Our customers run half-inch cutters in ER32 collet chucks on mills, lathes and routers.
We want our own ER32 spring collet for that shank, sold without chuck or nut.

1. **Volume:** 20,000 a year.
2. **Standard:** ISO 15488 form B, size 32: 40 mm long, 33 mm largest diameter.
3. **Chuck:** the socket tapers 8° a side, is 32 mm across at its mouth and at least 34 mm deep. The collet's 32 mm plane lies 12.7 mm behind its front face.
4. **Nut:** its seat is a cone at 30° to the axis, reaching 33 mm diameter 5.1 mm behind the collet's face. Its off-centre extraction lip needs a groove 3.6 mm wide with a 29.2 mm root, front wall 5.5 mm behind the face.
5. **Shanks:** 12.7 mm h6 must slide in by hand. The same collet must also clamp 12.0 mm shanks, then take a 12.7 mm one again. Shanks enter 30 mm or more; long ones must pass out at the rear.
6. **Grip:** the nut is tightened to 135 N·m, which thrusts with up to 17 kN. A half-inch shank must then hold 40 N·m without slipping.
7. **Accuracy:** at most 0.025 mm runout on a test bar, 40 mm out from the face.
8. **Speed:** 15,000 rpm.
9. **Release:** unscrewing the nut must free the collet, with no hammering. Allow for a 2 kN pull.
10. **Environment:** flood coolant and fine chips, cleaned with an air gun. Coolant need not be sealed in.
11. **Maker:** a precision engineering shop with milling, grinding, turning, wire erosion, presswork and heat treatment. Outside suppliers offer forgings, castings, sintered parts, rubber moulding and plating.

---

## What the chuck and the shank ask for

The standard fixes the outside: two cones, a groove, the length and the largest diameter. What is left open is how a steel sleeve closes by 0.7 mm, from 12.7 to 12.0 mm, stays parallel and opens again.

- **Travel:** closing by 0.7 mm takes 0.35 / tan 8° = 2.5 mm of travel into the socket. The small end starts 27.3 mm deep and ends 29.8 mm deep, inside the 34 mm available. The groove's rear wall starts 3.6 mm ahead of the mouth and stays 1.1 mm clear.
- **Grip:** with friction of 0.15 (8.5°), the taper turns 17 kN of thrust into 17 / tan(8° + 8.5°) = 57 kN of radial force. On a 12.7 mm shank that holds 0.15 × 57,000 N × 6.35 mm = 54 N·m. The nose cone adds its own squeeze.
- **Release:** the taper's 8° is less than the friction angle, so the collet stays wedged when the nut goes slack. The groove's front wall has to pull it out.

## Closing parallel

| Layout | At 0.7 mm of closing | Verdict |
|---|---|---|
| Slots from the front only | The nose closes 0.7 mm, the solid rear ring not at all; the bore becomes a cone and holds the shank at the nose | Loses on runout |
| Separate steel jaws on rubber springs | Closes parallel, but each jaw's own thickness error adds to the runout, and the rubber lives in coolant | Loses on accuracy and piece count |
| Slots from both ends in turn | Front slots close the nose, rear slots close the tail; one piece | Chosen |

With alternate slots the metal is a closed zigzag: fingers joined in pairs by webs at the nose, and those pairs joined by webs at the tail.

## How many slots

All the lost circumference comes out of the slots open at one end, so each narrows by π × 0.7 / n. A finger then bends into a slight S between its webs, its ends shifting by half of that. Its stress is about 3·E·h·δ/L², with E = 210 GPa. At mid-wall (10.5 mm radius) the free length L is 33 mm.

| Slots from each end | Slot narrows | Finger width h | Finger stress |
|---|---|---|---|
| 4 | 0.55 mm | 7.4 mm | about 1,200 MPa |
| 6 | 0.37 mm | 4.7 mm | about 500 MPa |
| 8 | 0.27 mm | 3.3 mm | about 260 MPa |

Four leaves too little for the stress peaks at the slot roots. Eight is easier on the steel, but it needs four more cuts a piece and leaves fingers only 1.7 mm wide at the bore. Six from each end gives twelve fingers, 2.5 mm wide at the bore, at an even 30° pitch that keeps the collet balanced.

The slots are 0.8 mm wide, a size in which both saws and abrasive wheels can be had. On a 12.0 mm shank about 0.4 mm of each remains.

## Webs left by a round saw

A 50 mm slitting saw runs lengthwise with its centre 27 mm from the axis. Its rim reaches to 2 mm from the axis: through the near wall, and short of the far one. Each slot floor is therefore an arc, and the web behind it is short outside and long at the bore.

- **Front webs:** 0.8 mm long on the nose cone.
- **Rear webs:** 2.2 mm long at the outside, edge chamfer included.

Short webs make long fingers, and stress falls with the square of that length.

Left alone, the arc would meet the bore at about 34°, a feather edge that would also take the bending. Two reliefs in the bore, 19 mm across and 3 mm wide, start 7 mm from each end face. They cut these tips off, so that each web ends in a wall at 7 mm. Their inner corners have 0.5 mm radii.

The reliefs leave three gripping lands, 6, 19 and 6 mm long. A shank 30 mm in covers the front and middle lands, 25 mm in all. The bore runs right through for long shanks.

## Cones, ledge and edges

The groove's front wall has a flat 1.5 mm wide outside its 0.4 mm root fillet. Less the slots, that is 134 mm². If the off-centre lip bears on a third of it, 2 kN gives about 45 MPa.

A 0.4 mm cylindrical land at 33 mm separates this ledge from the nose cone, so the ledge's edge is square instead of a sharper 60°. A 0.8 mm chamfer on the shoulder behind the groove lets the lip tilt in and keeps bruises off the taper. Chamfers of 0.5 mm lead the tail into the socket and the shank through the bore, past the reliefs too.

## Steel, and grinding something that flexes

The piece is 100Cr6 bearing steel, hardened right through and tempered to 50 HRC, with yield at about 1,500 MPa. It has to be a spring and a ground, wearing face at once. A hard case on a soft core makes little sense in front webs that shorten to 0.8 mm on the nose cone.

The difficulty is the order of work. Free fingers give under the wheel, so grinding a fully slotted collet could lose the 0.01 mm runout. Slitting after grinding keeps the blank rigid, but means 240,000 deep cuts a year through hard steel. The middle way is to saw the slots soft and leave a thin tie across each open end, then harden, grind, and cut only the ties.

| Piece | Material | Step | What it asks of the shape |
|---|---|---|---|
| Collet | 100Cr6 bar, 35 mm | Turn, bore, cut groove and reliefs | Taper and bore in one chucking; grinding allowance on the fitting faces |
| | | Saw twelve slots, ties left | One saw, one width, even pitch |
| | | Tumble, harden, temper | Burrs off while soft; a closed ring at each end |
| | | Grind cones, then the bore seated by the taper | The groove parts the two cones |
| | | Cut ties, brush, wash, oil | A 0.8 mm wheel follows the sawn slot |

The ground faces are Ra 0.4. The taper is 32 ± 0.02 mm at its gauge plane and ± 0.01° a side. The bore is 12.7 H7, within 0.01 mm runout to the taper.

## Bought parts and fitting

Only bar is bought, and nothing is assembled in the shop. The user snaps the collet into the nut first, starts the nut on the chuck, inserts the shank and then tightens. Seating the collet in the chuck before the nut would damage the lip.

## Check against the brief

| Need | Verdict |
|---|---|
| 20,000 a year | Batch turning, sawing and grinding suit it, but capacity isn't shown: machine hours, with 240,000 sawn slots and as many tie cuts, have to be worked out |
| 40 mm long, 33 mm across | Met: 40 and 33 mm |
| Socket, nut seat, lip groove | Met: 8°, 30°, groove 3.6 mm on a 29.2 mm root, all at the given positions |
| 12.7 mm h6 slides in | Met: H7 on h6 leaves 0 to 0.029 mm |
| Clamps 12.0 mm | Met on room: about 0.4 mm of slot left |
| Takes 12.7 mm again afterwards | To be tested: root corners are estimated at 1,250 MPa against 1,500 MPa yield |
| 30 mm insertion, long shanks | Met: 25 mm of land covered, through bore |
| 40 N·m | Met by calculation at the full 17 kN, 54 N·m; friction in nut and bore to be tested |
| 0.025 mm at 40 mm | To be tested on every collet; the limit is set at 0.02 mm |
| 15,000 rpm | Grip met: the fingers throw out 0.14 kg × 0.0113 m × (1,571 rad/s)² = 3.9 kN, leaving about 51 N·m. Balance to be tested in the chuck |
| Release by the nut, 2 kN | Ledge met, at about 45 MPa under 2 kN against 1,500 MPa yield; whether that pull always frees the taper depends on friction, to be tested |
| Coolant and chips | Slots open outwards for the air gun; cleaning to be tested |

Weak spots that stay open:

- **No stop when empty.** The slots shut only after 0.8 × 6 / π = 1.5 mm of closing, well past the working range. An empty collet must never be tightened. That warning, and 12.0 mm as the smallest shank, have yet to be put on the collet or its packing.
- **Smaller shanks.** The slots have room for 11.7 mm, but there the root corners are estimated to yield at the first clamping.
- **Cutting the ties comes after grinding.** Any stress it frees moves the bore, hence the test bar on every piece. How far it moves has to be measured on trial pieces before release, and the ties made thinner if it is too much.
- **Reliefs can hold chips,** and bare bearing steel rusts. The collet needs blowing out at each tool change and a film of oil in storage. Whether the buyer takes bare steel on those terms, under flood coolant, is still to be asked.

design.py (build123d, millimetres) builds the pieces and their assembly, and ends with product, the parts list, where each made piece names the folder of its shop programs. Its other words: order: each copy with the way it comes from, and how far; stands: false if it is held, hung or bolted down; part_of: the larger machine; yearly: how many are made in a year; spec: the ratings, loads, sizes and flows of such a product; tolerances: datums, sizes and fits that matter, by piece.

FILE: design.py
"""ER32 spring collet for a 1/2 inch shank: twelve fingers, joined in a zigzag by webs at alternate ends."""
from math import radians, sqrt, tan

from build123d import *


# Faces for the chuck and the nut: ISO 15488 form B (DIN 6499 B), size 32
LENGTH = 40
OUTER_D = 33
TAPER_ANGLE = 8  # a side; seats in the chuck
GAUGE_D = 32  # the chuck's mouth
GAUGE_BEHIND_LEDGE = 7.2
NOSE_ANGLE = 30  # a side; takes the nut's thrust
NOSE_LENGTH = 5.5
GROOVE_WIDTH = 3.6  # the nut's lip pulls on its front wall, the ledge
GROOVE_D = 29.2

# Face for the tool: a plain 1/2 inch h6 shank
BORE_D = 12.7  # runs right through

# A relief in the bore beside each ring of webs cuts off their feather edges and keeps the bending out of their tips
RELIEF_D = 19
RELIEF_WIDTH = 3
RELIEF_SETBACK = 7  # from each end face
RELIEF_FILLET = 0.5

# Edges
NOSE_LAND = 0.4
SHOULDER_CHAMFER = 0.8
GROOVE_FILLET = 0.4
BORE_CHAMFER = 0.5  # at the mouth
REAR_CHAMFER = 0.5

# Slots: closing the bore from 12.7 to 11.7 narrows each by about 0.55 at its open end
SLOTS = 6  # from each end
SLOT_WIDTH = 0.8
FRONT_WEB = 0.8  # left on the nose cone, ahead of a rear slot
REAR_WEB = 2.2  # left on the taper, behind a front slot
SAW_D = 50  # the slots' floors are arcs of the slitting saw
SAW_OFFSET = 27  # its centre from the axis

MATERIAL = "bearing steel 100Cr6"
HARDNESS = 50  # HRC, spring temper: yield about 1500 MPa
# Fully clamped on 11.7, a web bears about 1000 MPa at mid-span and reaches yield only in its root corners,
# the first time; the bore springs back within 0.002
NUT_THRUST = 17000  # N, at 135 N m on the M40 x 1.5 nut with friction 0.15; the shank then slips at about 70 N m

# Limits of the ground faces: size on the diameter (the taper's at the gauge plane), angle in degrees a side
RUNOUT = 0.01  # to the taper
GROUND_RA = 0.4
TAPER_LIMITS = {"size": [-0.02, 0.02], "angle_limits": [-0.01, 0.01], "roundness": RUNOUT / 2, "ra": GROUND_RA,
                "gauge": "ER32 taper ring: depth by indicator, 80% bearing when blued"}
NOSE_LIMITS = {"size": [-0.05, 0.05], "angle_limits": [-0.05, 0.05], "runout": RUNOUT, "ra": GROUND_RA,
               "gauge": "cone ring; indicator, turned in the master socket"}
BORE_LIMITS = {"size": "H7", "position": RUNOUT, "runout": RUNOUT, "ra": GROUND_RA,
               "gauge": "plug; each finished collet with a test bar in the master chuck, within 0.02 at 40 out"}

# Along the axis, from the rear face
LEDGE_Z = LENGTH - NOSE_LENGTH
NOSE_Z = LEDGE_Z + NOSE_LAND
NOSE_MIDDLE_Z = LENGTH - NOSE_LENGTH / 2
SHOULDER_Z = LEDGE_Z - GROOVE_WIDTH
GAUGE_Z = LEDGE_Z - GAUGE_BEHIND_LEDGE
RELIEF_ZS = (RELIEF_SETBACK + RELIEF_WIDTH / 2, LENGTH - RELIEF_SETBACK - RELIEF_WIDTH / 2)
SLOT_PITCH = 180 / SLOTS


def taper_r(z):
    return GAUGE_D / 2 + (z - GAUGE_Z) * tan(radians(TAPER_ANGLE))


def nose_r(z):
    return OUTER_D / 2 - (z - NOSE_Z) * tan(radians(NOSE_ANGLE))


def on_finger(r, z):
    """A point midway between two slots."""
    return Vector(r, 0, z).rotate(Axis.Z, SLOT_PITCH / 2)


def saw_lead(r):
    """How far the saw's rim runs ahead of its centre, at r from the collet's axis."""
    return sqrt((SAW_D / 2) ** 2 - (SAW_OFFSET - r) ** 2)


# Where the saw's centre stops
FRONT_SLOT_STOP = REAR_WEB + saw_lead(taper_r(REAR_WEB))
REAR_SLOT_STOP = LENGTH - FRONT_WEB - saw_lead(nose_r(LENGTH - FRONT_WEB))


def make_collet():
    with BuildPart() as collet:
        with BuildSketch(Plane.XZ) as section:
            Polygon((BORE_D / 2, 0), (taper_r(0), 0), (taper_r(SHOULDER_Z), SHOULDER_Z),
                    (GROOVE_D / 2, SHOULDER_Z), (GROOVE_D / 2, LEDGE_Z), (OUTER_D / 2, LEDGE_Z),
                    (OUTER_D / 2, NOSE_Z), (nose_r(LENGTH), LENGTH), (BORE_D / 2, LENGTH), align=None)
            with Locations([(0, z) for z in RELIEF_ZS]):
                RectangleRounded(RELIEF_D, RELIEF_WIDTH, RELIEF_FILLET, mode=Mode.SUBTRACT)

            def corners(r):
                return section.vertices().filter_by(lambda v: abs(v.X - r) < 1e-6)

            chamfer(corners(BORE_D / 2), BORE_CHAMFER)
            chamfer(corners(taper_r(0)), REAR_CHAMFER)
            chamfer(corners(taper_r(SHOULDER_Z)), SHOULDER_CHAMFER)
            fillet(corners(GROOVE_D / 2), GROOVE_FILLET)
        revolve(axis=Axis.Z)

        # Rear slots, then front slots midway between them
        for angle, start, stop in ((0, -LENGTH, REAR_SLOT_STOP), (SLOT_PITCH, 2 * LENGTH, FRONT_SLOT_STOP)):
            with BuildSketch(Plane.XZ):
                SlotCenterPoint((SAW_OFFSET, start), (SAW_OFFSET, stop), SAW_D)
            slot = extrude(amount=SLOT_WIDTH / 2, both=True, mode=Mode.PRIVATE)
            with PolarLocations(0, SLOTS, angle):
                add(slot, mode=Mode.SUBTRACT)
    return collet.part


if __name__ == "__main__":
    assembly = Compound(children=[
        Location((0, 0, OUTER_D / 2), (0, 90, 90)) * make_collet(),  # Collet-1
    ])

product = {
    "name": "ER32 spring collet, 1/2 inch",
    "yearly": 20000,
    "part_of": "ER32 collet chuck",
    # No joints: in use the fingers flex, closing the bore by 1 over 3.6 of travel into the chuck
    "pieces": {"Collet": {"folder": "collet", "material": MATERIAL, "finish": "polished steel"}},
    "order": [{"put": ["Collet-1"]}],
    "stands": False,  # held between chuck and nut, which are sold separately
    "tolerances": {"Collet": {
        "general": "ISO 2768-fH",
        # A: the taper, which seats in the chuck. B: the ground face, which the gauge plane is measured from
        "datums": [on_finger(GAUGE_D / 2, GAUGE_Z), on_finger((BORE_D + OUTER_D) / 4, LENGTH)],
        "features": [
            {"at": on_finger(GAUGE_D / 2, GAUGE_Z), **TAPER_LIMITS},
            {"at": on_finger(nose_r(NOSE_MIDDLE_Z), NOSE_MIDDLE_Z), **NOSE_LIMITS},
            {"at": [0, 0, LENGTH / 2], "d": BORE_D, **BORE_LIMITS}]}},
    "spec": {
        "size": [LENGTH, OUTER_D, OUTER_D],
        "grams": 140,
        "mates": [["Collet-1", "ER32 collet"]],
        # The nut presses all round the nose cone; this is its resultant on the axis
        "loads": [{"on": "Collet-1", "newtons": NUT_THRUST, "way": [-1, 0, 0], "at": [LENGTH, 0, OUTER_D / 2]}],
    },
}
